We need a battery multirotor drone that sprays crops, for contractors working terraces and wet fields where a tractor can't go. It should carry 16 litres of spray and fly about nine minutes on a charge, and the tank has to be empty before the batteries are. Each pass should cover a strip at least 4 m wide from about 1.5 m above the crop, using the standard spray tips with a 15 mm flange that everybody stocks. No dripping once spraying stops. If a motor dies with the tank full, I want the machine back on the ground in one piece, not in the crop.

It takes off from farm tracks, so keep it under 4 m across with the blades turning. For the road it folds by hand, propellers still on, into a strip of trailer bed 3.5 m long and 1.1 m wide. Two people lift it, so aim for 23.5 kg with batteries in and the tank empty. It should survive a level landing at 1 m/s with a full tank. It gets hosed down after every job, so the electronics need IP56.

We'd build about 100 a year. It's a mid-priced machine: cost matters, but not ahead of getting home safely. We're a machining and sheet-metal shop. We can't lay up carbon fibre, and there's money for only a few simple moulds.

# The design

**What 16 litres does to the machine**

The target mass plus 16 kg of spray is 39.5 kg. My parts estimate is heavier, 25.9 kg empty and 41.9 kg full, so I size for that: 411 N. Three loads matter: hover with a full tank, every rotor at full thrust, and a hard landing.

Spraying sets the width. An even 4 m strip wants nozzles spread across it, here over 2.9 m, and something has to carry them.

**Ten rotors on six limbs**

The obvious layout is six equal arms with large propellers, plus a separate spray boom. For the same disc area as ten 559 mm propellers, six would be 559 × √(10/6) = 722 mm. It loses on a dead motor. The controller also throttles back the opposite rotor to stay level, which leaves four of six.

I make the spray boom carry lift instead. Two long booms hold three rotors each, and four short arms hold one each. Each propeller gives 80 N at full speed. With 6% lost to overlapping discs and tubes, ten give 752 N, or 1.8 times the weight. With an opposite pair stopped, eight give 602 N, still 1.46 times. Opposite rotors turn opposite ways, so stopping a pair leaves yaw balanced.

The innermost boom rotor hangs under the tube. It is only 307 mm from the next one, so their discs overlap, but the blades run about 170 mm apart in height. The span over the tips is 3.55 m.

**Motors, and where their controllers sit**

Hover needs about 44 N a rotor, which is 1.3 N m. The 130 rpm/V outrunner gives 0.073 N m/A: 1.6 N m at 22 A continuously, and 2.8 N m at 38 A. Full thrust takes 2.4 N m. With two rotors stopped, hover needs 1.63 N m, just over the continuous rating, so the pilot lands at once. Direct drive suits these speeds and saves a gearbox. Each rotor runs in two sealed 698 bearings with a turned spacer between them.

Controllers in the hub would send three heavy phase leads a motor through the folds. I put each one in a cup at its motor's base instead. Each motor then needs only a supply pair and a throttle lead through its fold, and the aluminium mount cools the board in the rotor's airstream.

**Long booms without carbon**

The tubes are drawn 7075 aluminium, 30 x 3 mm for the booms and 25 x 1.5 mm for the arms. At full thrust a boom's bending moment where it leaves its socket is 80 N × 1,969 mm = 158 N m. On the ground root that is about 105 MPa. The wire hole at the first motor brings its net section to about the same stress, and its edge is where I would look for fatigue. The plain tube carries 65 MPa there, which the hole roughly trebles at its edge, to about 200 MPa. That is well below the 500 MPa or so at which 7075-T6 yields, but the fatigue life isn't worked out yet and must be before release.

Stiffness settles the wall. A 1.5 mm wall would bend 1.7 times as far, and I estimate that the tip already rises nearly 15 mm in hover. The boom's second bending mode also falls near the lightest hover speed. I buy balanced propellers and balance every motor bell, but that only lessens the shaking, and a boom that cracks at its wire hole brings the machine down. Before release the boom must change, probably at some cost in weight, until the mode lies clear of every hover speed, full or empty, and then run through those speeds with strain gauges at the hole. The model still has the unchanged 30 x 3 mm booms.

**Folding by hand**

A boom can't fold down, since it is 1.3 m long on a machine that stands 0.5 m high at the arms. It swings level through 90° on an upright pin. The arms fold down 75° first, and the booms pass over them. One boom goes forward and the other back, which keeps the weight over the feet.

Thrust holds an open arm on its stop. Nothing does that for a boom, so a hand screw with a cone wedges it there. Every limb also has a spring plunger that drops in at both ends of travel.

At full thrust a boom puts 80 N × 2,203 mm = 176 N m on its pivot. If the 10 mm pin took it all, it would bend to about 370 MPa, so the pin is martensitic stainless 420. It must be bought hardened and tempered, as annealed bar yields sooner; the parts list names only the grade so far.

**The hub**

Two 2.5 mm 7075 plates, 54 mm apart, sandwich six milled 6061 root blocks. A boom's moment becomes 182 N m / 56.5 mm = 3.2 kN in each plate, or 1.6 kN on each of two 5 mm dowels. Screws in clearance holes could slip and let the boom tilt. The dowel holes are reamed through plates and blocks together. That avoids tight positions on separate parts, but makes the hub a numbered set.

Laser-cut walls with sealant close the sides. The battery tray is the lid, on a foam gasket whose squeeze is set by the posts. Two 7-cell 20 Ah packs sit on top, in series at 51.8 V.

**Tank, cage and legs**

The tank hangs under the hub's centre, so the balance hardly moves as it empties. It is rotationally moulded HDPE, since that mould is cheap for a 16 litre hollow part. Its openings are cut afterwards, and turned threaded stubs are welded on. It lies in a cage of 16 mm tubes joined by sintered nylon corners, which need no tooling.

The legs are bent 20 x 3 mm tube. At 900 N a foot, 159 mm out, the moment is 143 N m, or 240 MPa, close to yield for 6061.

**Spray line**

One diaphragm pump feeds six nozzles: four on the booms and two on the tail arms, at 0.33, 0.94 and 1.45 m either side of centre. With 2.5 bar at the tips, each size 01 tip gives 0.39 × √(2.5/3) = 0.36 L/min. Together that is 2.1 L/min, and the tank is empty in about 7.5 minutes. A sprung PTFE poppet in each nozzle closes below about 0.9 bar.

**Making a hundred**

At this volume most parts are turned, milled or laser-cut. Nozzle clamps, cage corners and hangers are sintered. Only the fairings at the limbs' tips are injection-moulded, in two shapes that draw from two-part moulds without slides. With the tank's, that makes three simple moulds.

**Assembly and service**

The cage, legs, pump and tank go together first, then the hub drops onto the legs. Limbs are built on the bench and pinned in, and the propellers go on last. A motor with its controller comes off by unplugging its leads at the tube. The power board lifts out under the battery tray. The hose outlet opens by a hand nut to clean the strainer.

**Check against the brief**

- 16 litres: met as drawn, to the filler's lip, but with nothing to spare; the mould must be cut larger by the HDPE's shrinkage, and the first tank measured.
- Nine minutes: to be tested. At an estimated 115 A throughout, it uses 17.3 of 20 Ah.
- Tank empty first: 7.5 minutes by calculation; to be tested with the flight time.
- 4 m strip: in still air the 110° fans reach 2.9 + 2 × 1.5 × tan 55° = 7.2 m, but rotor wash shapes the pattern; to be tested.
- Standard 15 mm tips: met, the nut's 12 mm mouth holds the 15 mm flange.
- No dripping: to be tested.
- Dead motor: the thrust is there; control is to be tested.
- Getting home safely: missed as long as a boom's second bending mode lies near a hover speed, since a boom that cracks brings the machine down.
- Under 4 m: met, 3.55 m.
- Folded: met, 3.13 by 0.96 m with the blades parked. The length is mostly boom, so folding saves width more than length.
- 23.5 kg: missed, at an estimated 25.9 kg, before any weight that the changed booms add. Aluminium tubes and plates are part of the price. I know no cheap way to shed 2.4 kg, so I ask the buyer: may the two people lift the packs out first, which leaves 25.9 − 2 × 3.05 = 19.8 kg?
- Landing at 1 m/s: I estimate 1.1 m/s on four feet; to be tested. Landing on one foot would bend a leg sooner.
- IP56: gaskets, O-rings and potting are in place for the hub and controller cups; to be tested. The motors are open.
- Mid-range cost: not costed; parts and shop hours at 100 a year have to be priced before release.

design.py (build123d, millimetres) builds the pieces and their assembly, and ends with product, the parts list, where each made piece names the folder of its shop programs. Its other words: bodies: what moves as one, the first standing still; joins: how the copies of a body hold; joints: a tree, each at 0 in the pose drawn; stops: copies that meet at the end of a range; springs: their two ends; cables: drawn only; order: each copy with the way it comes from, and how far; show: about six seconds of the product at work; carries: the load of its use; yearly: how many are made in a year; spec: the ratings, loads, sizes and flows of such a product; drives: what moves each axis; tools: tool points with their payload; balances: it walks, flies, swims or balances; tolerances: datums, sizes and fits that matter, by piece. Part 1 of 4:

FILE: design.py
"""Crop sprayer with ten rotors on two booms and four arms, a 16 litre tank and six nozzles."""

import functools
import math

from build123d import *


# ---------------------------------------------------------------- Sizes
# The booms lie along X. The arms with nozzles point to -Y (the tail), the others to +Y (the nose).
ARM_Z = 500                       # arm plane above the floor
ARM_ANGLE = 55                    # short arms, from the boom
DIHEDRAL = 2.5                    # rise of the booms
ROOT_R = 215                      # hub centre to the face of each root block
CLEAR = {3: 3.4, 4: 4.5}          # clearance holes
PITCH = {3: 0.5, 4: 0.7, 5: 0.8, 6: 1}  # coarse threads
CLINCH_HOLE = 4.2                 # self-clinching nuts and standoffs M3

BOOM_D, ARM_D = 30, 25
BOOM_WALL, ARM_WALL = 3, 1.5      # a boom's tip rises under 15 in hover
TUBE_START, TUBE_OVER = 28, 22
JOURNAL_UNDER, JOURNAL_OVER = 0.2, 1  # each root end is ground to size, to just past its socket
BOOM_MOTORS = (320, 627, 1286)    # hanging, middle and outer motor
BOOM_NOZZLES = (725, 1238)
BOOM_TEE = 550
BOOM_CLIPS = (170, 440, 900, 1090)  # hose clips
ARM_MOTOR, ARM_NOZZLE = 447, 355
ARM_CLIP = 190                    # hose clip
GRIP_PLAY = 0.05                  # clamp bores over the tube

PLATE_T, HUB_GAP, WALL_T = 2.5, 54, 1.5
PLATE_CHAMFER = 0.3               # round the plates, the hatch and the tabs' slots, and in the mouths of the dowels' holes
DECK_Z, ROOF_Z = ARM_Z - HUB_GAP / 2, ARM_Z + HUB_GAP / 2
WALL_R, WALL_RIM, TAB_W, TAB_AT = 185, 4, 16, 35
HATCH = (118, 180, 5)             # opening under the battery tray, through which the power board lifts out
POSTS = [(x, y) for x in (-66, 66) for y in (-100, 0, 100)]
POST_D, POST_NECK = 8, 6
GASKET_T, GASKET_SET = 2, 1.4     # free and squeezed
TRAY_W, TRAY_L, TRAY_H, TRAY_T, TRAY_BEND = 156, 220, 24, 2, 2
TRAY_Z = ROOF_Z + PLATE_T + GASKET_SET
PACK = (74, 215, 78)
PACK_PAD, EDGE_PAD = 4, (90, 16, 3)  # foam under, round and between the packs
STRAP_W, STRAP_T, STRAP_PLAY, STRAP_Y, STRAP_SLOT = 25, 1, 0.4, 60, (10, 14)
PACK_HANDLE, BALANCE_SOCKET = (20, 84, 12), (26, 6, 10)
SEAM = (3, 2)                     # bead of sealant inside each wall
MAST_AT, MAST_H, MAST_D = (140, -80), 110, 14  # lifts aerial and compass above the packs
MAST_STUD, MAST_BORES, MAST_HOLLOW, AERIAL_AT = (10, 10), (6, 10), 100, (-45, -135)

# Electronics inside the hub
VOLTS, BOARD_T = 51.8, 1.6
POWER_BOARD, POWER_BOARD_Y, POWER_BOARD_LIFT = (112, 84), 46, 8
POWER_HOLES = [(x, y) for x in (-52, 52) for y in (-37, 37)]
MOTOR_PLUG_X, MOTOR_PLUG_ROWS, XT60_PITCH = 44, (16, 5, -6, -17, -28), 7.2
TERMINAL_X, TERMINAL_Y = (36, 15, -15, -36), 31  # plus, the two ends of the fuse that links the packs, and minus
TERMINAL, TERMINAL_HOLE, LUG_T, LUG_L, LUG_BARREL, FUSE_T = (13, 13, 9), 6.2, 2, 27, 10, 1
PUMP_PLUG, XT30_PITCH, FIVE_VOLT_PLUG = (0, 15), 5, (0, -36)
PILOT, PILOT_Y, TAPE_T = (54, 40, 16), -24, 2
RADIO, RADIO_AT = (46, 28, 13), (-10, -110)
LEVEL_AT, SERVICE_AT, SERVICE_HOLE = (0, -66), (0, 146), 16
STOP_BOARD, STOP_HOLES, STOP_WAY = (100, 36), [(x, y) for x in (-28, 28) for y in (-13, 13)], 6
THROTTLE_X, THROTTLE_ROWS, PILOT_PLUG_Y, LOOP_PLUG = 42, (12, 6, 0, -6, -12), 12, (12, -12)
MAINS_X, MAINS_SOCKET, MAINS_SCREWS, MAINS_FLANGE = 37, (40, 18), 52, 4
MAINS_BACK, MAINS_MOUTH, MAINS_GRIP, MAINS_POLE, MAINS_PINS = 14, 18, 22, 11, (7, 6)
CURRENT_SENSOR, CURRENT_Y, CURRENT_BORE = (30, 10, 40), 142, 15
BUTTON_X, BREATHER_X, PANEL_THREAD = 60, -60, 12

# Folding joints: x along the tube, y along the pivot, folding toward -z
BLOCK, BLOCK_L, CHEEK, BLOCK_BACK, BLOCK_HOLE, BLOCK_CORNER, BLOCK_THREAD = HUB_GAP, 32, 8, 3, 22, 8.5, 9.5
BLOCK_SCREWS = [(x, side * 23) for x in (-7, -25) for side in (-1, 1)]
BLOCK_DOWELS, DOWEL = [(-16, side * 10) for side in (-1, 1)], (5, 10)
DOWEL_HOLE = 4.98                 # a stock dowel reamer: the m6 pins are pressed in, as their holes are open at both ends
FACE_RELIEF, FACE_RELIEF_L, FACE_RELIEF_CORNER = 0.5, 24.5, 6.5  # the knuckle's round swings clear of the block's face
KNUCKLE, KNUCKLE_W, KNUCKLE_L, KNUCKLE_LEAD, CABLE_BORE = 10, 37.8, 26, 1, 21
FOLD = {BOOM_D: 90, ARM_D: 75}    # at 75 an arm's blades, set across it, clear the legs and the ground
LOCK_R = BLOCK - 2 * KNUCKLE
PIVOT = (KNUCKLE, -LOCK_R / 2)
LOCK, CLAMP = (PIVOT[0] + LOCK_R, PIVOT[1]), (PIVOT[0], PIVOT[1] + LOCK_R)
WING_L, WING_FOOT, WING_TOP = 53, 9, 13  # the side of the knuckle that the lock pin rides on
PIVOT_BUSH, PIVOT_HEAD, PIVOT_FLATS, PIVOT_WASHER = (12, 10), (16, 4), 13, (15, 5.3, 1.2)
CLAMP_THREAD, CLAMP_PITCH, CLAMP_CONE, CLAMP_TAPER, CLAMP_KNOB = 12, 1.5, (9.4, 5), 10, (26, 6, 14)
CLAMP_SEAT, CLAMP_DRAW = (12, 6), 0.3  # the seat lies off the screw's axis, so that the cone draws the socket onto its stop
LINER_BORE, LINER_L, LINER_LIP, LINER_OUT = 19, 10, 4.5, 0.65  # in a boom's slanted bore it seats on one side of its flange
PIVOT_D, LOCK_D, LOCK_THREAD, LOCK_TRAVEL, LOCK_DEPTH = 10, 7, 12, 7, 8
LOCK_BODY_H, LOCK_ROOM, LOCK_NOSE, LOCK_PLAY = 22, 19, 14, 0.1
SLEEVE_END = {BOOM_D: 88, ARM_D: 84}
SLEEVE_WALL, SLIT, SLIT_SAW, SLIT_END = 3.5, 1.5, 50, 44
PINCH_BACK, PINCH_RISE, PINCH_SEAT, KEY_X, KEY_WALL = (8, 20), 7, 7, 60, 6

# Motor mounts: z from the tube's axis
MOTOR_D = 69
CUP_Z, FLOOR_Z, MOUNT_H, CUP_BORE, SPIGOT_D = 16, 19, 42, 63, 66
SADDLE, SPLIT, EAR_T, CLAMP_Y = (28, 58), 1, 8, 23.5
MOTOR_PCD, MOTOR_SEAT = 56, 2
MOTOR_SCREWS = [(x * MOTOR_PCD / 8 ** 0.5, y * MOTOR_PCD / 8 ** 0.5) for x in (-1, 1) for y in (-1, 1)]
SMALL_SCREWS = [(9, 23.5), (-9, -23.5)]  # driver board above, pod below
BUSH_D, BUSH_BORE, BUSH_L = 12, 10, 8
HEAT_PAD_T, HEAT_PAD_SET, SHIM_D = 1, 0.8, 6  # two shims set the pad's squeeze
SUPPLY_PAD, SIGNAL_PAD_X, LAMP_PAD = (1.2, 2.5), -2.4, (4.3, 0.75)
SUPPLY_D, THROTTLE_D, LAMP_LEAD_D, LEAD_SEAL_T = 3.5, 2, 1, 3  # leads, and the potting round them in the bush
BULLET, THROTTLE_PLUG, PIGTAIL = (4.8, 24), (4, 12), (40, 68, 84)  # in-line plugs in the tube, staggered back from the motor
REGISTER_H, CUP_RING = 2.3, 1     # the motor's skirt squeezes an O-ring on the cup's shoulder
PHASE_PADS, PHASE_HOLE = [(23.5, y) for y in (-11, 0, 11)], 6
PHASE_PIN, PHASE_SOCKET = (3.5, 25), (5, 12)  # they plug in as the motor goes on its register
POD_R, POD_Z, POD_WALL, POD_ROUND, POD_DRAFT, POD_TAIL, LAMP_X, DRAIN_X = 38, (-30, 24), 2, 10, 1, 56, 30, -22
POD_FALL, POD_OVER = (-20, -100, 2), 40  # the rim falls from the first station to the second, and to that height
POD_PLAY, POD_LEAN = 0.5, 4       # the tube's notch, on whose flanks the mould shuts
BOOM_POD, ARM_POD = [(0, POD_R), (18, 30)], [(-POD_TAIL, 22), (0, POD_R), (15, 30)]  # circles along the tube: x, radius

# Outrunner 6215, 24 slots and 28 poles: z from the mount's top
BASE_T, STATOR_BORE, STATOR_D, STACK = 6, 26, 62, (13, 28)
BEARING, BEARING_Z = (8, 19, 6), (2, 24)  # 698
INNER_RING_D, AIR_GAP, RING_BORE, RING_Z = 11.5, 0.4, 66.4, (8, 36)
BELL_Z, BELL_TOP, BELL_HUB_D, BELL_BORE = 32, 41, 34, 9
VENT_D, VENT_R, SPACER_D = 13, 24.5, 11
PROP_D, PROP_HUB_D, PROP_HUB_T, PROP_PILOT, PROP_SCREW, PROP_CAP_T = 559, 36, 4.5, 12, 11.5, 2.5
# radius, chord, blade angle, thickness
BLADE = [(12, 24, 0, 4), (28, 26, 5, 4.1), (48, 36, 19, 4.2), (72, 48, 26, 4.1), (100, 53, 24, 3.9), (140, 51, 19, 3.5),
         (190, 43, 14.5, 2.8), (235, 33, 12, 2.2), (265, 22, 10.5, 1.7), (PROP_D / 2, 9, 10, 1.3)]

# Cage
LEG, LEG_D, LEG_WALL, RAIL_D, RAIL_WALL = (165, 131), 20, 3, 16, 1.5
KNEE_Z, KNEE_R, SPLAY, SHIN = 161.6, 60, 47, 218
LEG_TOP = DECK_Z - PLATE_T
LEG_SOCKET_L, LEG_SOCKET_D, LEG_FLANGE, LEG_PCD, LEG_BOLT = 36, 26, (42, 6), 34, 20
RAIL_Z, CROSS_X, CORNER_D, CORNER_BOLT, CROSS_BOLT = 258, 128, 23, 20, 20
CORNER_SLEEVE_D, CORNER_LEAD = 28, 0.8
LONG_RAIL, CROSS_RAIL = 2 * LEG[0] - 26, 2 * LEG[1] - 22
RAIL_PAD_D, RAIL_PAD_BORE, RAIL_PAD_L = 22, 15.6, 160
HANGER_DROP, HANGER_X = 24, 16
PUMP_PLATE_T, PUMP_Y, PUMP_D, PUMP_L, PUMP_HEAD_X, INLET_DIP = 2, 153, 52, 123, -46, 35
MANIFOLD, MANIFOLD_Y, MANIFOLD_SCREW, MANIFOLD_PORTS = (84, 16, 16.4), 156, 37, (-24, -8, 8, 24)

# Tank: z from the rails
TANK_X, TANK_Y, TANK_TOP, TANK_R, TANK_WALL = 194, 123, 206, 28, 3
TANK_VEE, TANK_FALL, TANK_CROWN, TANK_SHOULDER = 25, 12, 1.5, (38, 24)
NECK_AT, NECK_D, NECK_HOLE, SPOUT_Z, SPOUT_D, SPOUT_HOLE = (0, -198, 193), 50, 38, -73, 32, 18
STUB_L, STUB_THREAD, STUB_PILOT_WALL = 16, 13, 2  # threaded stubs, spin-welded to neck and spout
CAP_D, CAP_SKIRT, CAP_TOP, CAP_PITCH, SEAL_T, SEAL_SET = 60, 14, 3.5, 2, 2, 1.6
SCREEN_D, SCREEN_T, VENT_HOLE = 39, 1, 5
OUTLET_D, OUTLET_SKIRT, OUTLET_FLANGE, OUTLET_NUT_BORE, BARB_END = 42, 14, (29.4, 4), 21, -29
STRAINER_D, THIMBLE, LEVEL_HOLE = 24, (12, 36), 24
BREATHE_AT, BREATHE_HOLE, DRAIN_Y, DRAIN_HOLE, COCK_D = (0, 66), 12, 48, 16, 10  # roof vent and drain cock
TANK_PAD, TANK_PAD_X = (40, 160, 10), 45

# Nozzles: z from the tube's axis, the drip valve along +x
CLAMP_W, CLAMP_WALL, CLAMP_DROP, CLAMP_BOLT_Z, CLAMP_FOOT = 18, 4, 40, -31, 20
NOZZLE_SPIGOT, NOZZLE_D, BARREL_D, BARREL_FLAT, VALVE_Z, NOZZLE_END = 12, 18, 30, 12.5, -69, -106
SEAT_X, SEAT_D, VALVE_THREAD, POPPET_D, POPPET_L, VALVE_LIFT, VALVE_ROOM = -3, 2.5, 10, 6.3, 15, 1.5, 15
TEE_Z, TEE_T, TEE_LUGS, CLIP_EYE = -34, 14, 12, 6
HOSE_D, HOSE_BORE, SUCTION_D, SUCTION_BORE, PUSH_IN = 8, 6, 13, 10, 8  # hoses, and the depth of a fitting's socket

UP = (Align.CENTER, Align.CENTER, Align.MIN)
DOWN = (Align.CENTER, Align.CENTER, Align.MAX)


def sin(degrees):
    return math.sin(math.radians(degrees))


def cos(degrees):
    return math.cos(math.radians(degrees))


def turned(x, y, degrees):
    return x * cos(degrees) - y * sin(degrees), x * sin(degrees) + y * cos(degrees)


def rod(d, z0, z1, at=(0, 0), on=Plane.XY):
    """A round feature from z0 to z1, square to a plane."""
    return Solid.make_cylinder(d / 2, abs(z1 - z0), Plane(on.from_local_coords((*at, min(z0, z1))), on.x_dir, on.z_dir))


def revolved(outline, on=Plane.XY):
    """A turned feature from its half section, as (radius, z)."""
    section = Face(Wire.make_polygon([on.from_local_coords((r, 0, z)) for r, z in outline]))
    return Solid.revolve(section, 360, Axis(on.origin, on.z_dir))


def tapped(d, z0, depth, at=(0, 0), on=Plane.XY):
    """A blind thread from z0 (depth below it if negative), with three pitches of core hole under it."""
    core, way = d - PITCH[d], math.copysign(1, depth)
    end, floor = z0 + depth, z0 + depth + way * 3 * PITCH[d]
    outline = [(0, z0), (d / 2, z0), (d / 2, end), (core / 2, end), (core / 2, floor), (0, floor + way * 0.18 * core)]
    return revolved(outline, Plane(on.from_local_coords((*at, 0)), on.x_dir, on.z_dir))


def rims(part, radius, z=None):
    """The circular edges of that radius, at that height."""
    return [e for e in part.edges().filter_by(GeomType.CIRCLE)
            if abs(e.radius - radius) < 1e-3 and (z is None or abs(e.arc_center.Z - z) < 1e-3)]


ALONG_X = Plane.YZ                                      # (y, z) on it
ALONG_Y = Plane((0, 0, 0), (0, 0, 1), (0, 1, 0))        # (z, x) on it

# ---------------------------------------------------------------- Hub
ROOT_ANGLES = [0, 180, ARM_ANGLE, 180 - ARM_ANGLE, 180 + ARM_ANGLE, -ARM_ANGLE]
QUADRANTS = [(1, 1), (-1, 1), (-1, -1), (1, -1)]
LEG_SCREWS = [turned(LEG_PCD / 2, 0, a) for a in range(0, 360, 90)]
END_WALL_X, END_WALL_Y = turned(WALL_R, BLOCK / 2, ARM_ANGLE)
SIDE_WALL_ENDS = Vector(WALL_R, BLOCK / 2), Vector(*turned(WALL_R, -BLOCK / 2, ARM_ANGLE))
SIDE_WALL_L = round((SIDE_WALL_ENDS[1] - SIDE_WALL_ENDS[0]).length - 1.2, 1)
END_WALL_L = round(2 * END_WALL_X - 1.2, 1)
SIDE_WALL_MID = (SIDE_WALL_ENDS[0] + SIDE_WALL_ENDS[1]) / 2
SIDE_WALLS = [Pos(sx * SIDE_WALL_MID.X, sy * SIDE_WALL_MID.Y) * Rot(0, 0, sx * (90 + sy * ARM_ANGLE / 2)) for sx, sy in QUADRANTS]
END_WALLS = [Pos(0, END_WALL_Y) * Rot(0, 0, 180), Pos(0, -END_WALL_Y)]


def dowel_places(roots):
    return [turned(ROOT_R + x, y, a) for a in roots for x, y in BLOCK_DOWELS]


LOWER_DOWELS, UPPER_DOWELS = dowel_places(ROOT_ANGLES), dowel_places(ROOT_ANGLES[:2])  # all blocks are located below; a boom's moment goes through dowels in both plates


def hub_outline(ears, dowels):
    """A six-lobed plate with the screw and dowel holes of the root blocks and the slots of the walls."""
    quarter = [(ROOT_R, BLOCK / 2), *ears, turned(ROOT_R, -BLOCK / 2, ARM_ANGLE), turned(ROOT_R, BLOCK / 2, ARM_ANGLE),
               (END_WALL_X - 6, END_WALL_Y + WALL_RIM)]
    with BuildSketch() as outline:
        Polygon(*[(sx * x, sy * y) for sx, sy in QUADRANTS for x, y in quarter[::sx * sy]], align=None)
        fillet(outline.vertices(), 3)
        with Locations(*[turned(ROOT_R + x, y, a) for a in ROOT_ANGLES for x, y in BLOCK_SCREWS]):
            Circle(CLEAR[4] / 2, mode=Mode.SUBTRACT)
        with Locations(*dowels):
            Circle(DOWEL_HOLE / 2, mode=Mode.SUBTRACT)
        with Locations(*[wall * Pos(x, 0) for wall in SIDE_WALLS + END_WALLS for x in (-TAB_AT, TAB_AT)]):
            Rectangle(TAB_W + 0.4, WALL_T + 0.4, mode=Mode.SUBTRACT)
    return outline.sketch


def handled_edges(plate):
    """A plate's outline, hatch and slots, on both faces; screws and grommets cover the round holes."""
    return [edge for face in plate.faces().filter_by(Plane.XY) for edge in face.edges() if not edge.is_closed]


def make_lower_plate():
    with BuildPart() as plate:
        with BuildSketch():
            add(hub_outline([(LEG[0] + 24, LEG[1] + 9), (LEG[0] + 8, LEG[1] + 25)], LOWER_DOWELS))
            with Locations(*POSTS, *[(sx * LEG[0] + x, sy * LEG[1] + y) for sx, sy in QUADRANTS for x, y in LEG_SCREWS]):
                Circle(CLEAR[3] / 2, mode=Mode.SUBTRACT)
            with Locations(*[(x, POWER_BOARD_Y + y) for x, y in POWER_HOLES], *[(x, LEVEL_AT[1] + y) for x, y in STOP_HOLES]):
                Circle(CLINCH_HOLE / 2, mode=Mode.SUBTRACT)
            with Locations(LEVEL_AT, SERVICE_AT):
                Circle(SERVICE_HOLE / 2, mode=Mode.SUBTRACT)
        extrude(amount=PLATE_T)
        chamfer(handled_edges(plate) + rims(plate, DOWEL_HOLE / 2, 0), PLATE_CHAMFER)
    return plate.part


def make_upper_plate():
    with BuildPart() as plate:
        with BuildSketch():
            add(hub_outline([], UPPER_DOWELS))
            RectangleRounded(*HATCH, mode=Mode.SUBTRACT)
            with Locations(*POSTS):
                Circle(POST_NECK / 2 + 0.2, mode=Mode.SUBTRACT)
            with Locations(MAST_AT):
                Circle(MAST_STUD[0] / 2 + 0.2, mode=Mode.SUBTRACT)
            with Locations(AERIAL_AT):
                Circle(3.2, mode=Mode.SUBTRACT)
        extrude(amount=PLATE_T)
        chamfer(handled_edges(plate) + rims(plate, DOWEL_HOLE / 2, PLATE_T), PLATE_CHAMFER)
    return plate.part


def wall_outline(length):
    """The tabs are pointed, to find their slots."""
    with BuildSketch() as outline:
        Rectangle(length, HUB_GAP)
        with Locations((-TAB_AT, 0), (TAB_AT, 0)):
            Rectangle(TAB_W, HUB_GAP + 2 * PLATE_T - 0.4)
        chamfer([v for v in outline.vertices() if abs(v.Y) > HUB_GAP / 2 + 1], 1.2)
    return outline.sketch


def make_side_wall():
    with BuildPart() as wall:
        extrude(wall_outline(SIDE_WALL_L), WALL_T)
    return wall.part


def make_nose_wall():
    with BuildPart() as wall:
        with BuildSketch():
            add(wall_outline(END_WALL_L))
            with GridLocations(2 * MAINS_X, 0, 2, 1):
                RectangleRounded(MAINS_SOCKET[0] + 0.4, MAINS_SOCKET[1] + 0.4, 4, mode=Mode.SUBTRACT)
                with GridLocations(MAINS_SCREWS, 0, 2, 1):
                    Circle(CLINCH_HOLE / 2, mode=Mode.SUBTRACT)
        extrude(amount=WALL_T)
    return wall.part


def make_tail_wall():
    with BuildPart() as wall:
        with BuildSketch():
            add(wall_outline(END_WALL_L))
            with Locations((BUTTON_X, 0), (BREATHER_X, 0)):
                Circle(PANEL_THREAD / 2 + 0.2, mode=Mode.SUBTRACT)
        extrude(amount=WALL_T)
    return wall.part


POST_H = TRAY_Z - DECK_Z


def make_post():
    """Carries the upper plate on its shoulder and the tray on its neck, which limits the gasket's squeeze."""
    with BuildPart() as post:
        add(rod(POST_D, 0, HUB_GAP))
        add(rod(POST_NECK, HUB_GAP, POST_H))
        chamfer(rims(post, POST_NECK / 2, POST_H) + rims(post, POST_D / 2, 0), 0.3)
        add([tapped(3, 0, 8), tapped(3, POST_H, -8)], mode=Mode.SUBTRACT)
    return post.part


def make_hatch_gasket():
    with BuildPart() as gasket:
        with BuildSketch():
            RectangleRounded(TRAY_W - 2 * TRAY_BEND, TRAY_L - 2 * TRAY_BEND, 5)
            RectangleRounded(*HATCH, mode=Mode.SUBTRACT)
            with Locations(*POSTS):
                Circle(POST_NECK / 2 + 0.1, mode=Mode.SUBTRACT)
        extrude(amount=GASKET_T)
    return gasket.part


TRAY_FLAT = (TRAY_W - 2 * TRAY_BEND, TRAY_L - 2 * TRAY_BEND)  # the floor between the bends
TRAY_RELIEF = 4


def tray_channel(width):
    """The section through two flanges."""
    with BuildSketch() as section:
        with Locations((0, TRAY_H)):
            RectangleRounded(width + 2 * TRAY_T, 2 * TRAY_H, TRAY_BEND + TRAY_T)
            RectangleRounded(width, 2 * (TRAY_H - TRAY_T), TRAY_BEND, mode=Mode.SUBTRACT)
            Rectangle(2 * width, 2 * TRAY_H, align=(Align.CENTER, Align.MIN), mode=Mode.SUBTRACT)
    return section.sketch


def make_battery_tray():
    """Holds the packs, and is the lid of the electronics bay."""
    with BuildPart() as tray:
        extrude(Plane.XZ * tray_channel(TRAY_W), TRAY_FLAT[1] / 2 - TRAY_RELIEF, both=True)
        extrude(Plane.YZ * tray_channel(TRAY_L), TRAY_FLAT[0] / 2 - TRAY_RELIEF, both=True)
        with Locations(*[(0, y, STRAP_SLOT[0]) for y in (-STRAP_Y, STRAP_Y)]):
            Box(2 * TRAY_W, STRAP_W + STRAP_PLAY, STRAP_SLOT[1] - STRAP_SLOT[0], align=UP, mode=Mode.SUBTRACT)
        add([rod(CLEAR[3], 0, TRAY_T, at) for at in POSTS], mode=Mode.SUBTRACT)
    return tray.part


def make_battery_pad():
    with BuildPart() as pad:
        with BuildSketch():
            RectangleRounded(TRAY_FLAT[0], TRAY_FLAT[1], 5)
            with Locations(*POSTS):
                Circle(3.2, mode=Mode.SUBTRACT)
        extrude(amount=PACK_PAD)
    return pad.part


def make_edge_pad():
    with BuildPart() as pad:
        with BuildSketch():
            RectangleRounded(*EDGE_PAD[:2], 3)
        extrude(amount=EDGE_PAD[2])
    return pad.part


def make_tank_pad():
    with BuildPart() as pad:
        with BuildSketch():
            RectangleRounded(*TANK_PAD[:2], 8)
        extrude(amount=TANK_PAD[2])
    return pad.part


def make_pilot_pad():
    """Foam tape that keeps rotor vibration from the gyros."""
    with BuildPart() as pad:
        with BuildSketch():
            RectangleRounded(*PILOT[:2], 4)
        extrude(amount=TAPE_T)
    return pad.part


def make_mast():
    r, length = MAST_STUD[0] / 2, MAST_STUD[1]
    with BuildPart() as mast:
        add(revolved([(0, -length), (r - 0.8, -length), (r, 0.8 - length), (r, 0), (MAST_D / 2, 0), (MAST_D / 2, MAST_H - 7), (12, MAST_H - 2), (12, MAST_H), (0, MAST_H)]))
        add(rod(2 * r + 1, -2.4, 0) - rod(2 * r - 1.4, -2.4, 0), mode=Mode.SUBTRACT)  # thread relief
        add([rod(MAST_BORES[0], -length, MAST_H), rod(MAST_BORES[1], MAST_H - MAST_HOLLOW, MAST_H)], mode=Mode.SUBTRACT)
    return mast.part


def make_power_board():
    """Distribution board with a fuse for each outlet, the 5 V power module and the voltage sense."""
    with BuildPart() as board:
        with BuildSketch():
            RectangleRounded(*POWER_BOARD, 4)
            with Locations(*POWER_HOLES):
                Circle(1.6, mode=Mode.SUBTRACT)
            with Locations(*[(x, TERMINAL_Y) for x in TERMINAL_X]):
                Circle(TERMINAL_HOLE / 2, mode=Mode.SUBTRACT)
        extrude(amount=BOARD_T)
    return board.part


def make_stop_board():
    """Hands the throttle pulses out, and takes their common return through the stop loop."""
    with BuildPart() as board:
        with BuildSketch():
            RectangleRounded(*STOP_BOARD, 3)
            Circle(STOP_WAY / 2, mode=Mode.SUBTRACT)
            with Locations(*STOP_HOLES):
                Circle(1.6, mode=Mode.SUBTRACT)
        extrude(amount=BOARD_T)
    return board.part


# ---------------------------------------------------------------- Folding joints
CHEEK_L = 2 * KNUCKLE
THROAT = BLOCK - 2 * CHEEK


def cheek_outline(*holes):
    """A cheek in x and z: square at the block's face, and round about its holes."""
    with BuildSketch() as outline:
        Rectangle(KNUCKLE, BLOCK, align=(Align.MIN, Align.CENTER))
        for a, b in zip(holes, holes[1:] + holes[:1]):
            with Locations(((a[0] + b[0]) / 2, (a[1] + b[1]) / 2)):
                SlotCenterToCenter(math.dist(a, b), CHEEK_L, rotation=math.degrees(math.atan2(b[1] - a[1], b[0] - a[0])))
        if len(holes) > 2:
            Polygon(*holes, align=None)
    return outline.sketch


def root_block(screw_plane, dowel_sides):
    """A hollow clevis between the plates. Its face stops the socket, open and folded, and is relieved between the stops; its long cheek carries the lock."""
    with BuildPart() as block:
        Box(BLOCK_L, BLOCK, BLOCK, align=(Align.MAX, Align.CENTER, Align.CENTER))
        extrude(Plane.XZ.offset(THROAT / 2) * cheek_outline(PIVOT, CLAMP), CHEEK, dir=(0, -1, 0))
        extrude(Plane.XZ.offset(-THROAT / 2) * cheek_outline(PIVOT, LOCK, CLAMP), CHEEK, dir=(0, 1, 0))
        with BuildSketch(ALONG_X):
            RectangleRounded(THROAT, THROAT, BLOCK_CORNER)
        extrude(amount=BLOCK_BACK - BLOCK_L, mode=Mode.SUBTRACT)
        with BuildSketch(ALONG_X):
            RectangleRounded(THROAT, FACE_RELIEF_L, FACE_RELIEF_CORNER, align=(Align.CENTER, Align.MAX))
        extrude(amount=-FACE_RELIEF, mode=Mode.SUBTRACT)
        add(rod(BLOCK_HOLE, -BLOCK_L, 0, on=ALONG_X), mode=Mode.SUBTRACT)
        add(rod(PIVOT_D, -BLOCK, BLOCK, PIVOT[::-1], ALONG_Y), mode=Mode.SUBTRACT)
        add(rod(LOCK_THREAD, 0, BLOCK, LOCK[::-1], ALONG_Y), mode=Mode.SUBTRACT)
        add([tapped(4, side * BLOCK / 2, -side * BLOCK_THREAD, at, screw_plane) for at in BLOCK_SCREWS for side in (-1, 1)], mode=Mode.SUBTRACT)
        add([rod(DOWEL_HOLE, 0, side * BLOCK, at, screw_plane) for at in BLOCK_DOWELS for side in dowel_sides], mode=Mode.SUBTRACT)
    return block.part


def make_boom_block():
    """Its short cheek, on top, takes the clamp screw."""
    with BuildPart() as block:
        add(root_block(Plane.XZ, (-1, 1)))
        add(rod(CLAMP_THREAD, -BLOCK, 0, CLAMP[::-1], ALONG_Y), mode=Mode.SUBTRACT)
    return block.part


def make_arm_block():
    return root_block(Plane.XY, (-1,))


def sleeve_outline(d):
    """The sleeve's section: a ridge above for the pinch screws, a flat below for the key screw."""
    r, top, bottom = d / 2 + SLEEVE_WALL, d / 2 + PINCH_RISE + 5, -d / 2 - KEY_WALL

    def tangent(x, y, way):
        angle = math.atan2(y, x) + way * math.acos(r / math.hypot(x, y))
        return r * math.cos(angle), r * math.sin(angle)

    with BuildSketch() as outline:
        Circle(r)
        half = [(5, bottom), tangent(5, bottom, 1), tangent(9, top, -1), (9, top)]
        Polygon(*half, *[(-x, y) for x, y in half[::-1]], align=None)
    return outline.sketch


def slit_saw_z(d):
    return d / 2 - 3 + SLIT_SAW / 2


def knuckle_outline(fold, length):
    """The knuckle in x and z: round about the pivot, with a heel that lies flat on the block's face when it is folded."""
    x, z = PIVOT
    heel = (x + KNUCKLE * (sin(fold) - cos(fold)), z - KNUCKLE * (sin(fold) + cos(fold)))
    with BuildSketch() as outline:
        Polygon((0, BLOCK / 2), (0, z - KNUCKLE * sin(fold / 2) / cos(fold / 2)), heel, (length, heel[1]), (length, BLOCK / 2), align=None)
        fillet(outline.vertices().group_by(Axis.X)[0].sort_by(Axis.Y)[0], KNUCKLE)
    return outline.sketch


def wing_outline(d):
    """The sleeve's section where it carries the wing."""
    top, bottom, out = d / 2 + PINCH_RISE + 5, -d / 2 - KEY_WALL, KNUCKLE_W / 2 + 3
    with BuildSketch() as outline:
        add(sleeve_outline(d))
        Polygon((-5, bottom), (WING_FOOT, -BLOCK / 2), (out, -BLOCK / 2), (out, WING_TOP), (9, top), align=None)
    return outline.sketch


def lock_holes(d):
    """Where the lock pin drops in, open and folded, in x and z."""
    return [(PIVOT[0] + LOCK_R * cos(a), PIVOT[1] + LOCK_R * sin(a)) for a in (0, FOLD[d])]


def journal(d):
    return d - JOURNAL_UNDER


def root_socket(d, rise):
    """The knuckle that swings in the block, and the slit sleeve that grips the tube. The lock pin rides on the wing from one hole to the other, and drops in by itself."""
    tilt = Rot(0, 0, rise)
    along, across, upright = (Plane(tilt * plane.location) for plane in (ALONG_X, ALONG_Y, Plane.XY))
    end, wide, bore = SLEEVE_END[d], KNUCKLE_W / 2, journal(d) + GRIP_PLAY
    with BuildPart() as socket:
        extrude(Plane.XZ * knuckle_outline(FOLD[d], KNUCKLE_L + 2), wide, both=True)
        split(bisect_by=along.offset(KNUCKLE_L), keep=Keep.BOTTOM)
        extrude(along.offset(KNUCKLE_L) * wing_outline(d), WING_L - KNUCKLE_L, dir=along.z_dir)
        split(bisect_by=ALONG_Y.offset(wide), keep=Keep.BOTTOM)
        extrude(along.offset(WING_L) * sleeve_outline(d), end - WING_L, dir=along.z_dir)
        with BuildSketch():
            for side in (-1, 1):
                with Locations((0, side * wide)):
                    RegularPolygon(KNUCKLE_LEAD, 4)
        extrude(amount=BLOCK, both=True, mode=Mode.SUBTRACT)
        add([rod(bore, TUBE_START, end, on=along), rod(CABLE_BORE, -2, end, on=along)], mode=Mode.SUBTRACT)
        chamfer(max(rims(socket, bore / 2), key=lambda e: e.arc_center.X), 0.5)
        add(rod(PIVOT_BUSH[0], -BLOCK, BLOCK, PIVOT[::-1], ALONG_Y) - rod(BLOCK, PIVOT_BUSH[1] - wide, wide - PIVOT_BUSH[1], PIVOT[::-1], ALONG_Y), mode=Mode.SUBTRACT)
        add([rod(PIVOT_D + 0.3, -BLOCK, BLOCK, PIVOT[::-1], ALONG_Y), *[rod(LOCK_D, wide - LOCK_DEPTH, wide, at[::-1], ALONG_Y) for at in lock_holes(d)]], mode=Mode.SUBTRACT)
        with BuildSketch(across):
            with Locations((slit_saw_z(d), SLIT_END + SLIT_SAW)):
                SlotCenterToCenter(2 * SLIT_SAW, SLIT_SAW, rotation=90)
        extrude(amount=SLIT / 2, both=True, mode=Mode.SUBTRACT)
        for back in PINCH_BACK:
            at = (d / 2 + PINCH_RISE, end - back)
            add([rod(4, -d, 0, at, across), rod(CLEAR[4], 0, d, at, across), rod(7.5, PINCH_SEAT, d, at, across)], mode=Mode.SUBTRACT)
        add(rod(4, -d, 0, (KEY_X, 0), upright), mode=Mode.SUBTRACT)
    return socket.part


SEAT_AT = (CLAMP[0] + CLAMP_DRAW, CLAMP[1])


def make_boom_socket():
    """Its pivot stands upright, with the lock underneath and the clamp's seat on top."""
    with BuildPart() as socket:
        add(root_socket(BOOM_D, -DIHEDRAL))
        add(rod(CLAMP_SEAT[0], -BLOCK, CLAMP_SEAT[1] - KNUCKLE_W / 2, SEAT_AT[::-1], ALONG_Y), mode=Mode.SUBTRACT)
    return socket.part


def make_arm_socket():
    return root_socket(ARM_D, 0)


PIVOT_NIP, PIVOT_PLAY = 0.03, 0.03  # off the length and off the diameter
PIVOT_L = BLOCK - PIVOT_NIP


def make_pivot_pin():
    """Its washer nips the cheeks and then bottoms on its end, so that the pin can't turn and the knuckle stays free; a spanner holds the head's flats."""
    with BuildPart() as pin:
        add(rod(PIVOT_HEAD[0], 0, PIVOT_HEAD[1]))
        chamfer(rims(pin, PIVOT_HEAD[0] / 2, PIVOT_HEAD[1]), 0.4)
        with Locations((0, 0, 1)):
            with GridLocations(0, PIVOT_FLATS + PIVOT_HEAD[0], 1, 2):
                Box(PIVOT_HEAD[0], PIVOT_HEAD[0], PIVOT_HEAD[1], align=UP, mode=Mode.SUBTRACT)
        add(rod(PIVOT_D - PIVOT_PLAY, -PIVOT_L, 0))
        chamfer(rims(pin, (PIVOT_D - PIVOT_PLAY) / 2, -PIVOT_L), 1)
        add(tapped(5, -PIVOT_L, 12), mode=Mode.SUBTRACT)
    return pin.part


CONE_Z = (KNUCKLE_W - BLOCK) / 2  # the knuckle's face, from the cheek's


def cone_r(depth):
    return CLAMP_CONE[0] / 2 - depth * sin(CLAMP_TAPER) / cos(CLAMP_TAPER)


def make_clamp_screw():
    """By hand, its cone wedges an open boom against the stop with about 1.2 kN, and leaves no play; the head is knurled."""
    r, tip = CLAMP_THREAD / 2, CONE_Z - CLAMP_CONE[1]
    with BuildPart() as screw:
        add(revolved([(0, tip), (cone_r(CLAMP_CONE[1]), tip), (cone_r(-0.5), CONE_Z + 0.5), (r, CONE_Z + 1.8), (r, CLAMP_KNOB[1]), (0, CLAMP_KNOB[1])]))
        add(rod(*CLAMP_KNOB))
        chamfer(rims(screw, CLAMP_KNOB[0] / 2), 0.8)
    return screw.part


def make_clamp_seat():
    r, length = CLAMP_SEAT[0] / 2 + 0.02, CLAMP_SEAT[1]
    with BuildPart() as seat:
        add(revolved([(cone_r(0) + CLAMP_DRAW, 0), (cone_r(length) + CLAMP_DRAW, -length), (r - 0.4, -length), (r, 0.4 - length), (r, 0)]))
    return seat.part


def make_lock_body():
    """Screws into the cheek; the outside is knurled."""
    with BuildPart() as body:
        add([rod(16, 0, LOCK_BODY_H), rod(LOCK_THREAD - 1.6, -2, 0), rod(LOCK_THREAD, 0.3 - CHEEK, -2)])
        chamfer(rims(body, 8, LOCK_BODY_H) + rims(body, LOCK_THREAD / 2, 0.3 - CHEEK), 0.7)
        add([rod(LOCK_D, -CHEEK, LOCK_TRAVEL + 1), rod(LOCK_D - 0.2, 0, LOCK_ROOM), rod(4.2, 0, LOCK_BODY_H)], mode=Mode.SUBTRACT)
    return body.part


LOCK_STEM = LOCK_BODY_H + 7


def make_lock_pin():
    """The nose stands 6 deep in the socket, and its taper finds the hole; the step on the stem ends the pull."""
    r = (LOCK_D - LOCK_PLAY) / 2
    with BuildPart() as pin:
        add(revolved([(0, -LOCK_NOSE), (r - 0.4, -LOCK_NOSE), (r, 2 - LOCK_NOSE), (r, 0), (0, 0)]))
        add([rod(5, 0, LOCK_ROOM - LOCK_TRAVEL), rod(4, 0, LOCK_STEM)])
        chamfer(rims(pin, 2, LOCK_STEM), 0.5)
    return pin.part


def make_lock_knob():
    with BuildPart() as knob:
        add(revolved([(2, 0), (5, 0), (5, 2), (9, 5), (9, 9.4), (8.4, 10), (2, 10)]))
    return knob.part


LOCK_SPRING = dict(wire=0.6, outer=6.5, active_coils=11, free_length=26, fitted_length=LOCK_ROOM)
VALVE_SPRING = dict(wire=0.4, outer=5, active_coils=10, free_length=17, fitted_length=VALVE_ROOM)


def coil(spring):
    with BuildPart() as tube:
        add(rod(spring["outer"], 0, spring["fitted_length"]))
        Hole(spring["outer"] / 2 - spring["wire"])
    return tube.part


def make_lock_spring():
    return coil(LOCK_SPRING)


def make_valve_spring():
    return coil(VALVE_SPRING)


# ---------------------------------------------------------------- Tubes and motor mounts
BOOM_WAYS = (-1, 1, 1)  # which way each boom motor points
KEY_HOLE, BUSH_HOLE = 4.2, BUSH_D + 0.2


def ground_off(d):
    return rod(2 * d, 0, SLEEVE_END[d] + JOURNAL_OVER, on=ALONG_X) - rod(journal(d), 0, 2 * SLEEVE_END[d], on=ALONG_X)


def make_boom_tube():
    with BuildPart() as tube:
        with BuildSketch(ALONG_X.offset(TUBE_START)):
            Circle(BOOM_D / 2)
            Circle(BOOM_D / 2 - BOOM_WALL, mode=Mode.SUBTRACT)
        extrude(amount=BOOM_MOTORS[-1] + TUBE_OVER - TUBE_START)
        add(ground_off(BOOM_D), mode=Mode.SUBTRACT)
        add([rod(BUSH_HOLE, 0, way * BOOM_D, (x, 0)) for x, way in zip(BOOM_MOTORS, BOOM_WAYS)], mode=Mode.SUBTRACT)
        add(rod(KEY_HOLE, -BOOM_D, 0, (0, KEY_X), ALONG_Y), mode=Mode.SUBTRACT)
    return tube.part


def make_arm_tube():
    with BuildPart() as tube:
        with BuildSketch(ALONG_X.offset(TUBE_START)):
            Circle(ARM_D / 2)
            Circle(ARM_D / 2 - ARM_WALL, mode=Mode.SUBTRACT)
        extrude(amount=ARM_MOTOR + TUBE_OVER - TUBE_START)
        add(ground_off(ARM_D), mode=Mode.SUBTRACT)
        add([rod(BUSH_HOLE, 0, ARM_D, (ARM_MOTOR, 0)), rod(KEY_HOLE, 0, -ARM_D, (KEY_X, 0))], mode=Mode.SUBTRACT)
    return tube.part


def cup_outline(inset):
    """The room for the driver board, round the four screw bosses."""
    with BuildSketch() as outline:
        Circle(CUP_BORE / 2 - inset)
        with Locations(*MOTOR_SCREWS):
            Circle(4.5 + inset, mode=Mode.SUBTRACT)
        fillet([v for v in outline.vertices() if abs(v.Y) > 1], 3.5 - inset)
    return outline.sketch


def motor_mount(d):
    """A saddle on the tube, and above it the cup that houses and cools the speed controller."""
    with BuildPart() as mount:
        with BuildSketch(Plane.XY.offset(SPLIT)):
            RectangleRounded(*SADDLE, 3)
        extrude(amount=CUP_Z - SPLIT)
        add([rod(MOTOR_D, CUP_Z, MOUNT_H - REGISTER_H), rod(SPIGOT_D - 0.05, CUP_Z, MOUNT_H)])
        chamfer(rims(mount, SPIGOT_D / 2 - 0.025, MOUNT_H), 0.3)
        extrude(Plane.XY.offset(FLOOR_Z) * cup_outline(0), MOUNT_H - FLOOR_Z, dir=(0, 0, 1), mode=Mode.SUBTRACT)
        add([rod(d + GRIP_PLAY, -MOTOR_D, MOTOR_D, on=ALONG_X), rod(BUSH_D, 0, FLOOR_Z)], mode=Mode.SUBTRACT)
        for at in MOTOR_SCREWS:
            add([rod(CLEAR[4], CUP_Z, MOUNT_H, at), rod(7.5, CUP_Z, CUP_Z + MOTOR_SEAT, at)], mode=Mode.SUBTRACT)
        add([tapped(4, SPLIT, 12, (0, y)) for y in (-CLAMP_Y, CLAMP_Y)], mode=Mode.SUBTRACT)
        add([tapped(3, FLOOR_Z, -7, at) for at in SMALL_SCREWS], mode=Mode.SUBTRACT)
    return mount.part


def make_boom_mount():
    return motor_mount(BOOM_D)


def make_arm_mount():
    return motor_mount(ARM_D)


def saddle_cap(d):
    with BuildPart() as cap:
        with BuildSketch(ALONG_X) as section:
            Circle(d / 2 + SLEEVE_WALL)
            with Locations((0, -SPLIT)):
                Rectangle(SADDLE[1], EAR_T, align=(Align.CENTER, Align.MAX))
                Rectangle(SADDLE[1], d, align=(Align.CENTER, Align.MIN), mode=Mode.SUBTRACT)
            fillet([v for v in section.vertices() if abs(v.Y + SPLIT + EAR_T) < 0.01 and abs(v.X) < d / 2 + SLEEVE_WALL], 4.5)
            Circle((d + GRIP_PLAY) / 2, mode=Mode.SUBTRACT)
        extrude(amount=SADDLE[0] / 2, both=True)
        add([rod(CLEAR[4], -d, 0, (0, y)) for y in (-CLAMP_Y, CLAMP_Y)] + [rod(3, -d, 0, at) for at in SMALL_SCREWS], mode=Mode.SUBTRACT)
    return cap.part


def make_boom_cap():
    return saddle_cap(BOOM_D)


def make_arm_cap():
    return saddle_cap(ARM_D)


def make_cable_bush():
    """Leads the wires out of the tube, and keys the mount against twist."""
    with BuildPart() as bush:
        add([rod(BUSH_D + 0.08, -BUSH_L, 0), rod(BUSH_D + 2, 0, 0.6)])
        chamfer(rims(bush, BUSH_D / 2 + 0.04, -BUSH_L), 0.4)
        Hole(BUSH_BORE / 2)
    return bush.part


def make_heat_pad():
    with BuildPart() as pad:
        with BuildSketch():
            add(cup_outline(1))
            Circle(BUSH_D / 2 + 1.5, mode=Mode.SUBTRACT)
            with Locations(*SMALL_SCREWS):
                Circle(SHIM_D / 2, mode=Mode.SUBTRACT)
        extrude(amount=HEAT_PAD_T)
    return pad.part


def make_driver_board():
    """Sensorless three-phase speed controller for 14 cells, 22 A rated; it measures its current and holds it to 38 A."""
    with BuildPart() as board:
        with BuildSketch():
            add(cup_outline(1))
            with Locations(*SMALL_SCREWS):
                Circle(1.6, mode=Mode.SUBTRACT)
        extrude(amount=BOARD_T)
    return board.part


POD_EAR = -SPLIT - EAR_T
POD_SEAT = POD_EAR - 2.5


def pod_body(circles, inset):
    """A boat round a row of circles (x, radius), with a rounded bilge."""
    with BuildPart() as body:
        with BuildSketch(Plane.XY.offset(POD_Z[0] + inset)):
            for x, r in circles:
                with Locations((x, 0)):
                    Circle(r - inset)
            for (x0, r0), (x1, r1) in zip(circles, circles[1:]):
                c = (r0 - r1) / (x1 - x0)
                s = math.sqrt(1 - c * c)
                side = [(x + (r - inset) * c, (r - inset) * s) for x, r in ((x0, r0), (x1, r1))]
                Polygon(*[(x, -y) for x, y in side], *side[::-1], align=None)
        extrude(amount=POD_Z[1] - POD_Z[0], taper=-POD_DRAFT)
        fillet(body.faces().sort_by(Axis.Z)[0].edges(), POD_ROUND - inset)
    return body.part


def pod_opening(d):
    """What is open above the pod's edge: the rim falls toward the root, and a notch with leaning flanks lets the tube in."""
    with BuildPart() as opening:
        with BuildSketch(Plane.XZ):
            Polygon((POD_FALL[0], POD_Z[1]), (0, POD_Z[1]), (0, POD_OVER), (POD_FALL[1], POD_OVER), POD_FALL[1:], align=None)
        extrude(amount=2 * POD_R, both=True)
        with BuildSketch(ALONG_X):
            Circle(d / 2 + POD_PLAY)
            flank = [turned(d / 2 + POD_PLAY, y, -POD_LEAN) for y in (0, POD_OVER)]
            Polygon(*flank, *[(-x, y) for x, y in flank[::-1]], align=None)
        extrude(amount=POD_FALL[1])
    return opening.part


def tip_pod(d, circles):
    """Fairing over the tube's end and its clamp, screwed to the saddle cap from below."""
    with BuildPart() as pod:
        add(pod_body(circles, 0))
        add(pod_body(circles, POD_WALL), mode=Mode.SUBTRACT)
        for at in SMALL_SCREWS:
            boss = Plane((*at, 0))
            add(revolved([(0, POD_Z[0] + 1), (5, POD_Z[0] + 1), (4.6, POD_EAR), (0, POD_EAR)], boss))
            add([rod(CLEAR[3], POD_Z[0], POD_EAR, at), revolved([(0, POD_Z[0]), (3.4, POD_Z[0]), (3.1, POD_SEAT), (0, POD_SEAT)], boss)], mode=Mode.SUBTRACT)
        add(pod_opening(d), mode=Mode.SUBTRACT)
        add([rod(d, POD_Z[0], POD_Z[0] + POD_WALL + 1, (x, 0)) for d, x in ((5.2, LAMP_X), (3, DRAIN_X))], mode=Mode.SUBTRACT)  # lamp and drain
    return pod.part


def make_boom_pod():
    return tip_pod(BOOM_D, BOOM_POD)


def make_arm_pod():
    return tip_pod(ARM_D, ARM_POD)


# ---------------------------------------------------------------- Motor and propeller
BASE_H = BEARING_Z[1] + BEARING[2]
SEAT_BORE, JOURNAL_D = BEARING[1] - 0.01, BEARING[0] + 0.006  # N7 and k5
SHAFT_END, SHAFT_HEAD = BEARING_Z[0] + 0.3, 4
VENTS = [turned(VENT_R, 0, a) for a in range(30, 360, 60)]


def make_motor_base():
    with BuildPart() as base:
        add([rod(MOTOR_D, -1.5, BASE_T), rod(STATOR_BORE + 4, 0, STACK[0]), rod(STATOR_BORE - 0.04, 0, BASE_H)])
        add([rod(SPIGOT_D, -1.5, 0), rod(BEARING[1] - 3, 0, BASE_H)], mode=Mode.SUBTRACT)
        add([rod(SEAT_BORE, 0, BEARING_Z[0] + BEARING[2]), rod(SEAT_BORE, BEARING_Z[1], BASE_H)], mode=Mode.SUBTRACT)
        chamfer(rims(base, SEAT_BORE / 2, 0) + rims(base, SEAT_BORE / 2, BASE_H) + rims(base, STATOR_BORE / 2 - 0.02, BASE_H)
                + rims(base, MOTOR_D / 2, BASE_T), 0.4)
        add([rod(4, 0, BASE_T, at) for at in MOTOR_SCREWS] + [rod(PHASE_HOLE, 0, BASE_T, at) for at in PHASE_PADS], mode=Mode.SUBTRACT)
    return base.part

def make_motor_bell():
    """Carries the magnet ring on its spigot and the propeller on its hub; six vents draw air through the stator."""
    rim, hub = MOTOR_D / 2, BELL_HUB_D / 2
    with BuildPart() as bell:
        add(revolved([(0, BASE_H), (INNER_RING_D / 2, BASE_H), (INNER_RING_D / 2, BELL_Z), (RING_BORE / 2 - 0.42, BELL_Z),
                      (RING_BORE / 2 - 0.02, BELL_Z + 0.4), (RING_BORE / 2 - 0.02, RING_Z[1]), (rim, RING_Z[1]), (rim, RING_Z[1] + 1.2),
                      (hub, BELL_TOP - 2.5), (hub, BELL_TOP), (0, BELL_TOP)]))
        add(rod(BELL_BORE, BASE_H, BELL_TOP), mode=Mode.SUBTRACT)
        chamfer(rims(bell, BELL_BORE / 2, BELL_TOP), 0.3)
        add([rod(VENT_D, BELL_Z, BELL_TOP, at) for at in VENTS], mode=Mode.SUBTRACT)
        add([rod(4, BELL_Z, BELL_TOP, (x, 0)) for x in (-PROP_SCREW, PROP_SCREW)], mode=Mode.SUBTRACT)
    return bell.part


def make_motor_shaft():
    """Bearing seats k5, a press seat for the bell, and a head that centres the propeller and takes the thrust. Its end screw is thread-locked."""
    with BuildPart() as shaft:
        add([rod(JOURNAL_D, SHAFT_END, BELL_TOP), rod(BELL_BORE + 0.04, BASE_H + 1, BELL_TOP), rod(PROP_PILOT, BELL_TOP, BELL_TOP + SHAFT_HEAD)])
        chamfer(rims(shaft, JOURNAL_D / 2, SHAFT_END) + rims(shaft, BELL_BORE / 2 + 0.02, BASE_H + 1)
                + rims(shaft, PROP_PILOT / 2, BELL_TOP + SHAFT_HEAD), 0.3)
        add(tapped(4, SHAFT_END, 10), mode=Mode.SUBTRACT)
    return shaft.part


SPACER_L = BEARING_Z[1] - BEARING_Z[0] - BEARING[2]


SPACER_COLLAR = (BEARING[1] - 3.4, 3)


def make_bearing_spacer():
    """As long as its base's shoulders are apart. Its collar centres it in the base, so that the shaft finds its bore."""
    with BuildPart() as spacer:
        add([rod(SPACER_D, 0, SPACER_L), rod(SPACER_COLLAR[0], SPACER_L - 2 - SPACER_COLLAR[1], SPACER_L - 2)])
        Hole(BEARING[0] / 2 + 0.1)
        chamfer(rims(spacer, BEARING[0] / 2 + 0.1, SPACER_L), 0.4)
    return spacer.part


def make_end_washer():
    with BuildPart() as washer:
        add(rod(SPACER_D, 0, BEARING_Z[0]))
        Hole(KEY_HOLE / 2)
    return washer.part


def make_propeller_cap():
    with BuildPart() as cap:
        with BuildSketch():
            Circle(BELL_HUB_D / 2)
            with GridLocations(2 * PROP_SCREW, 0, 2, 1):
                Circle(CLEAR[4] / 2, mode=Mode.SUBTRACT)
        extrude(amount=PROP_CAP_T)
    return cap.part


PROP_BORE = PROP_PILOT + 0.1


def blade_rows(count=19):
    """The blade's rows at even steps along a smooth curve through BLADE."""
    curves = [Edge.make_spline([Vector(row[0], row[k]) for row in BLADE], parameters=[row[0] for row in BLADE]) for k in (1, 2, 3)]
    radii = [BLADE[0][0] + (BLADE[-1][0] - BLADE[0][0]) * k / (count - 1) for k in range(count)]
    return [(r, *(curve.geom_adaptor().Value(r).Y() for curve in curves)) for r in radii]


def blade_line(row, hand, side):
    """From leading to trailing edge: the back (side 1), the camber line (0) or the face (-1). hand 1 turns anticlockwise."""
    r, chord, angle, thick = row
    points = []
    for u, full in ((0, 0), (0.08, 0.55), (0.2, 0.9), (0.35, 1), (0.55, 0.85), (0.78, 0.48), (1, 0)):
        ahead, land = (0.45 - u) * chord, 1.2 - 0.3 * u
        camber = 0.1 * chord * u * (1 - u) * min(1, (r - BLADE[0][0]) / 60)
        points.append(Vector(r, hand * ahead * cos(angle), ahead * sin(angle) + camber + side * (land + full * (thick - land)) / 2))
    return Edge.make_spline(points, parameters=[0, 0.08, 0.2, 0.35, 0.55, 0.78, 1])


def blade(hand):
    sections = []
    for row in blade_rows():
        back, face = blade_line(row, hand, 1), blade_line(row, hand, -1)
        sections.append(Wire([back, Edge.make_line(back @ 1, face @ 1), face, Edge.make_line(face @ 0, back @ 0)]))
    return Solid.make_loft(sections)


def propeller(hand):
    """22 x 12 inch: 42 N at 3700 rpm and 1.25 N m, 80 N at 5100 rpm and 2.4 N m."""
    one = blade(hand)
    with BuildPart() as screw:
        Cylinder(PROP_HUB_D / 2, PROP_HUB_T, rotation=(0, 0, 90))
        add([one, one.rotate(Axis.Z, 180)])
        Hole(PROP_BORE / 2)
        with GridLocations(2 * PROP_SCREW, 0, 2, 1):
            Hole(CLEAR[4] / 2)
    return screw.part


def make_propeller_ccw():
    return propeller(1)


def make_propeller_cw():
    return propeller(-1)


# ---------------------------------------------------------------- Cage
KNEE_CUT = KNEE_R * math.tan(math.radians(SPLAY / 2))  # from the knee to each end of its bend
THIGH = LEG_TOP - KNEE_Z
LEG_HOLES = (LEG_BOLT, LEG_TOP - RAIL_Z + CORNER_BOLT)  # from the top


def make_leg():
    """Upright of the cage and leg in one, from its top end, splayed toward +x. Its bolt holes lie where a landing strains it least.
    It yields at 900 N; with their rubber feet the four take a full machine at 1.1 m/s."""
    with BuildPart() as leg:
        with BuildLine(Plane.XZ):
            FilletPolyline((0, 0), (0, -THIGH), (SHIN * sin(SPLAY), -THIGH - SHIN * cos(SPLAY)), radius=KNEE_R)
        with BuildSketch():
            Circle(LEG_D / 2)
            Circle(LEG_D / 2 - LEG_WALL, mode=Mode.SUBTRACT)
        sweep()
        add([rod(KEY_HOLE, -LEG_D, LEG_D, (-z, 0), ALONG_Y) for z in LEG_HOLES], mode=Mode.SUBTRACT)
    return leg.part


def make_leg_socket():
    with BuildPart() as socket:
        add([rod(LEG_FLANGE[0], -LEG_FLANGE[1], 0), rod(LEG_SOCKET_D, -LEG_SOCKET_L, 0)])
        Hole(LEG_D / 2 + 0.1)
        chamfer(rims(socket, LEG_D / 2 + 0.1, -LEG_SOCKET_L) + rims(socket, LEG_SOCKET_D / 2, -LEG_SOCKET_L), 0.5)
        add([rod(3, -LEG_FLANGE[1], 0, turned(*at, 45)) for at in LEG_SCREWS], mode=Mode.SUBTRACT)
        add(rod(KEY_HOLE, -LEG_D, LEG_D, (-LEG_BOLT, 0), ALONG_Y), mode=Mode.SUBTRACT)
    return socket.part


BRANCH, CORNER_BOSS, SLEEVE_BOSS = LEG[0] - CROSS_X, CORNER_D / 2 + 0.5, CORNER_SLEEVE_D / 2 + 0.5


def led_in(d, floor, mouth, on=Plane.XY):
    """A bore with a chamfer at its mouth."""
    r, lead = d / 2, math.copysign(CORNER_LEAD, mouth - floor)
    return revolved([(0, floor), (r, floor), (r, mouth - lead), (r + 2 * CORNER_LEAD, mouth + lead), (0, mouth + lead)], on)


def cage_corner(hand):
    """A sleeve on the leg, a socket toward -x for the long rail, and a branch for the cross rail."""
    bolt, branch = Plane(Rot(0, 0, -45 * hand) * ALONG_X.location), Plane(Pos(-BRANCH, 0, 0) * ALONG_Y.location)
    low, long_mouth, cross_mouth = -CORNER_BOLT - 9, -BRANCH - 14, -28 * hand
    with BuildPart() as corner:
        add([rod(CORNER_SLEEVE_D, low, 14), rod(CORNER_D, long_mouth, 0, on=ALONG_X), rod(CORNER_D - 1, cross_mouth, 0, on=branch)])
        add([rod(9, -CORNER_BOSS, CORNER_BOSS, at) for at in ((-BRANCH, 0), (-BRANCH, -CROSS_BOLT * hand))])
        add(rod(9, -SLEEVE_BOSS, SLEEVE_BOSS, (0, -CORNER_BOLT), bolt))
        add([led_in(LEG_D + 0.3, 40, low), led_in(RAIL_D + 0.3, LONG_RAIL / 2 - LEG[0], long_mouth, ALONG_X),
             led_in(RAIL_D + 0.3, (CROSS_RAIL / 2 - LEG[1]) * hand, cross_mouth, branch)], mode=Mode.SUBTRACT)
        add([rod(CLEAR[4], -20, 20, at) for at in ((-BRANCH, 0), (-BRANCH, -CROSS_BOLT * hand))], mode=Mode.SUBTRACT)
        add(rod(CLEAR[4], -20, 20, (0, -CORNER_BOLT), bolt), mode=Mode.SUBTRACT)
    return corner.part


def make_right_corner():
    return cage_corner(1)


def make_left_corner():
    return cage_corner(-1)


LONG_RAIL_HOLES, CROSS_RAIL_HOLES = (-CROSS_X, -HANGER_X, HANGER_X, CROSS_X), (CROSS_BOLT - LEG[1], LEG[1] - CROSS_BOLT)


def rail(length, holes):
    with BuildPart() as tube:
        with BuildSketch(ALONG_X):
            Circle(RAIL_D / 2)
            Circle(RAIL_D / 2 - RAIL_WALL, mode=Mode.SUBTRACT)
        extrude(amount=length / 2, both=True)
        with Locations(*[(x, 0) for x in holes]):
            Hole(KEY_HOLE / 2)
    return tube.part


def make_long_rail():
    return rail(LONG_RAIL, LONG_RAIL_HOLES)


def make_cross_rail():
    return rail(CROSS_RAIL, CROSS_RAIL_HOLES)


def make_rail_pad():
    with BuildPart() as pad:
        add(rod(RAIL_PAD_D, -RAIL_PAD_L / 2, RAIL_PAD_L / 2, on=ALONG_X))
        add(rod(RAIL_PAD_BORE, -RAIL_PAD_L, RAIL_PAD_L, on=ALONG_X), mode=Mode.SUBTRACT)
    return pad.part


def make_hanger():
    """A saddle under a long rail, for the range finder and for the pump."""
    with BuildPart() as hanger:
        with BuildSketch(Plane.XY.offset(-HANGER_DROP)):
            RectangleRounded(2 * HANGER_X + 14, 17, 4)
        extrude(amount=HANGER_DROP - 5)
        add(rod(RAIL_D, -40, 40, on=ALONG_X), mode=Mode.SUBTRACT)
        with GridLocations(2 * HANGER_X, 0, 2, 1):
            Hole(CLEAR[4] / 2)
    return hanger.part


PUMP_SCREWS = [(x, y) for y in (LEG[1] - PUMP_Y, PUMP_Y - LEG[1]) for x in (-HANGER_X, HANGER_X)]
MANIFOLD_SCREWS = [(x, MANIFOLD_Y - PUMP_Y) for x in (-MANIFOLD_SCREW, MANIFOLD_SCREW)]


def make_pump_plate():
    with BuildPart() as plate:
        with BuildSketch():
            RectangleRounded(96, 62, 8)
            with Locations(*PUMP_SCREWS):
                Circle(CLEAR[4] / 2, mode=Mode.SUBTRACT)
            with Locations(*MANIFOLD_SCREWS):
                Circle(CLINCH_HOLE / 2, mode=Mode.SUBTRACT)
        extrude(amount=PUMP_PLATE_T)
    return plate.part


# ---------------------------------------------------------------- Tank
NECK = Plane(NECK_AT, x_dir=(1, 0, 0), z_dir=(0, -1, 1))
FALL_Z = 4                        # the floor's edge, before it is rounded
DRAIN = Plane((0, DRAIN_Y, FALL_Z - (TANK_Y - TANK_R - DRAIN_Y) * sin(TANK_FALL) / cos(TANK_FALL)), x_dir=(1, 0, 0), z_dir=(0, sin(TANK_FALL), -cos(TANK_FALL))).offset(TANK_R)
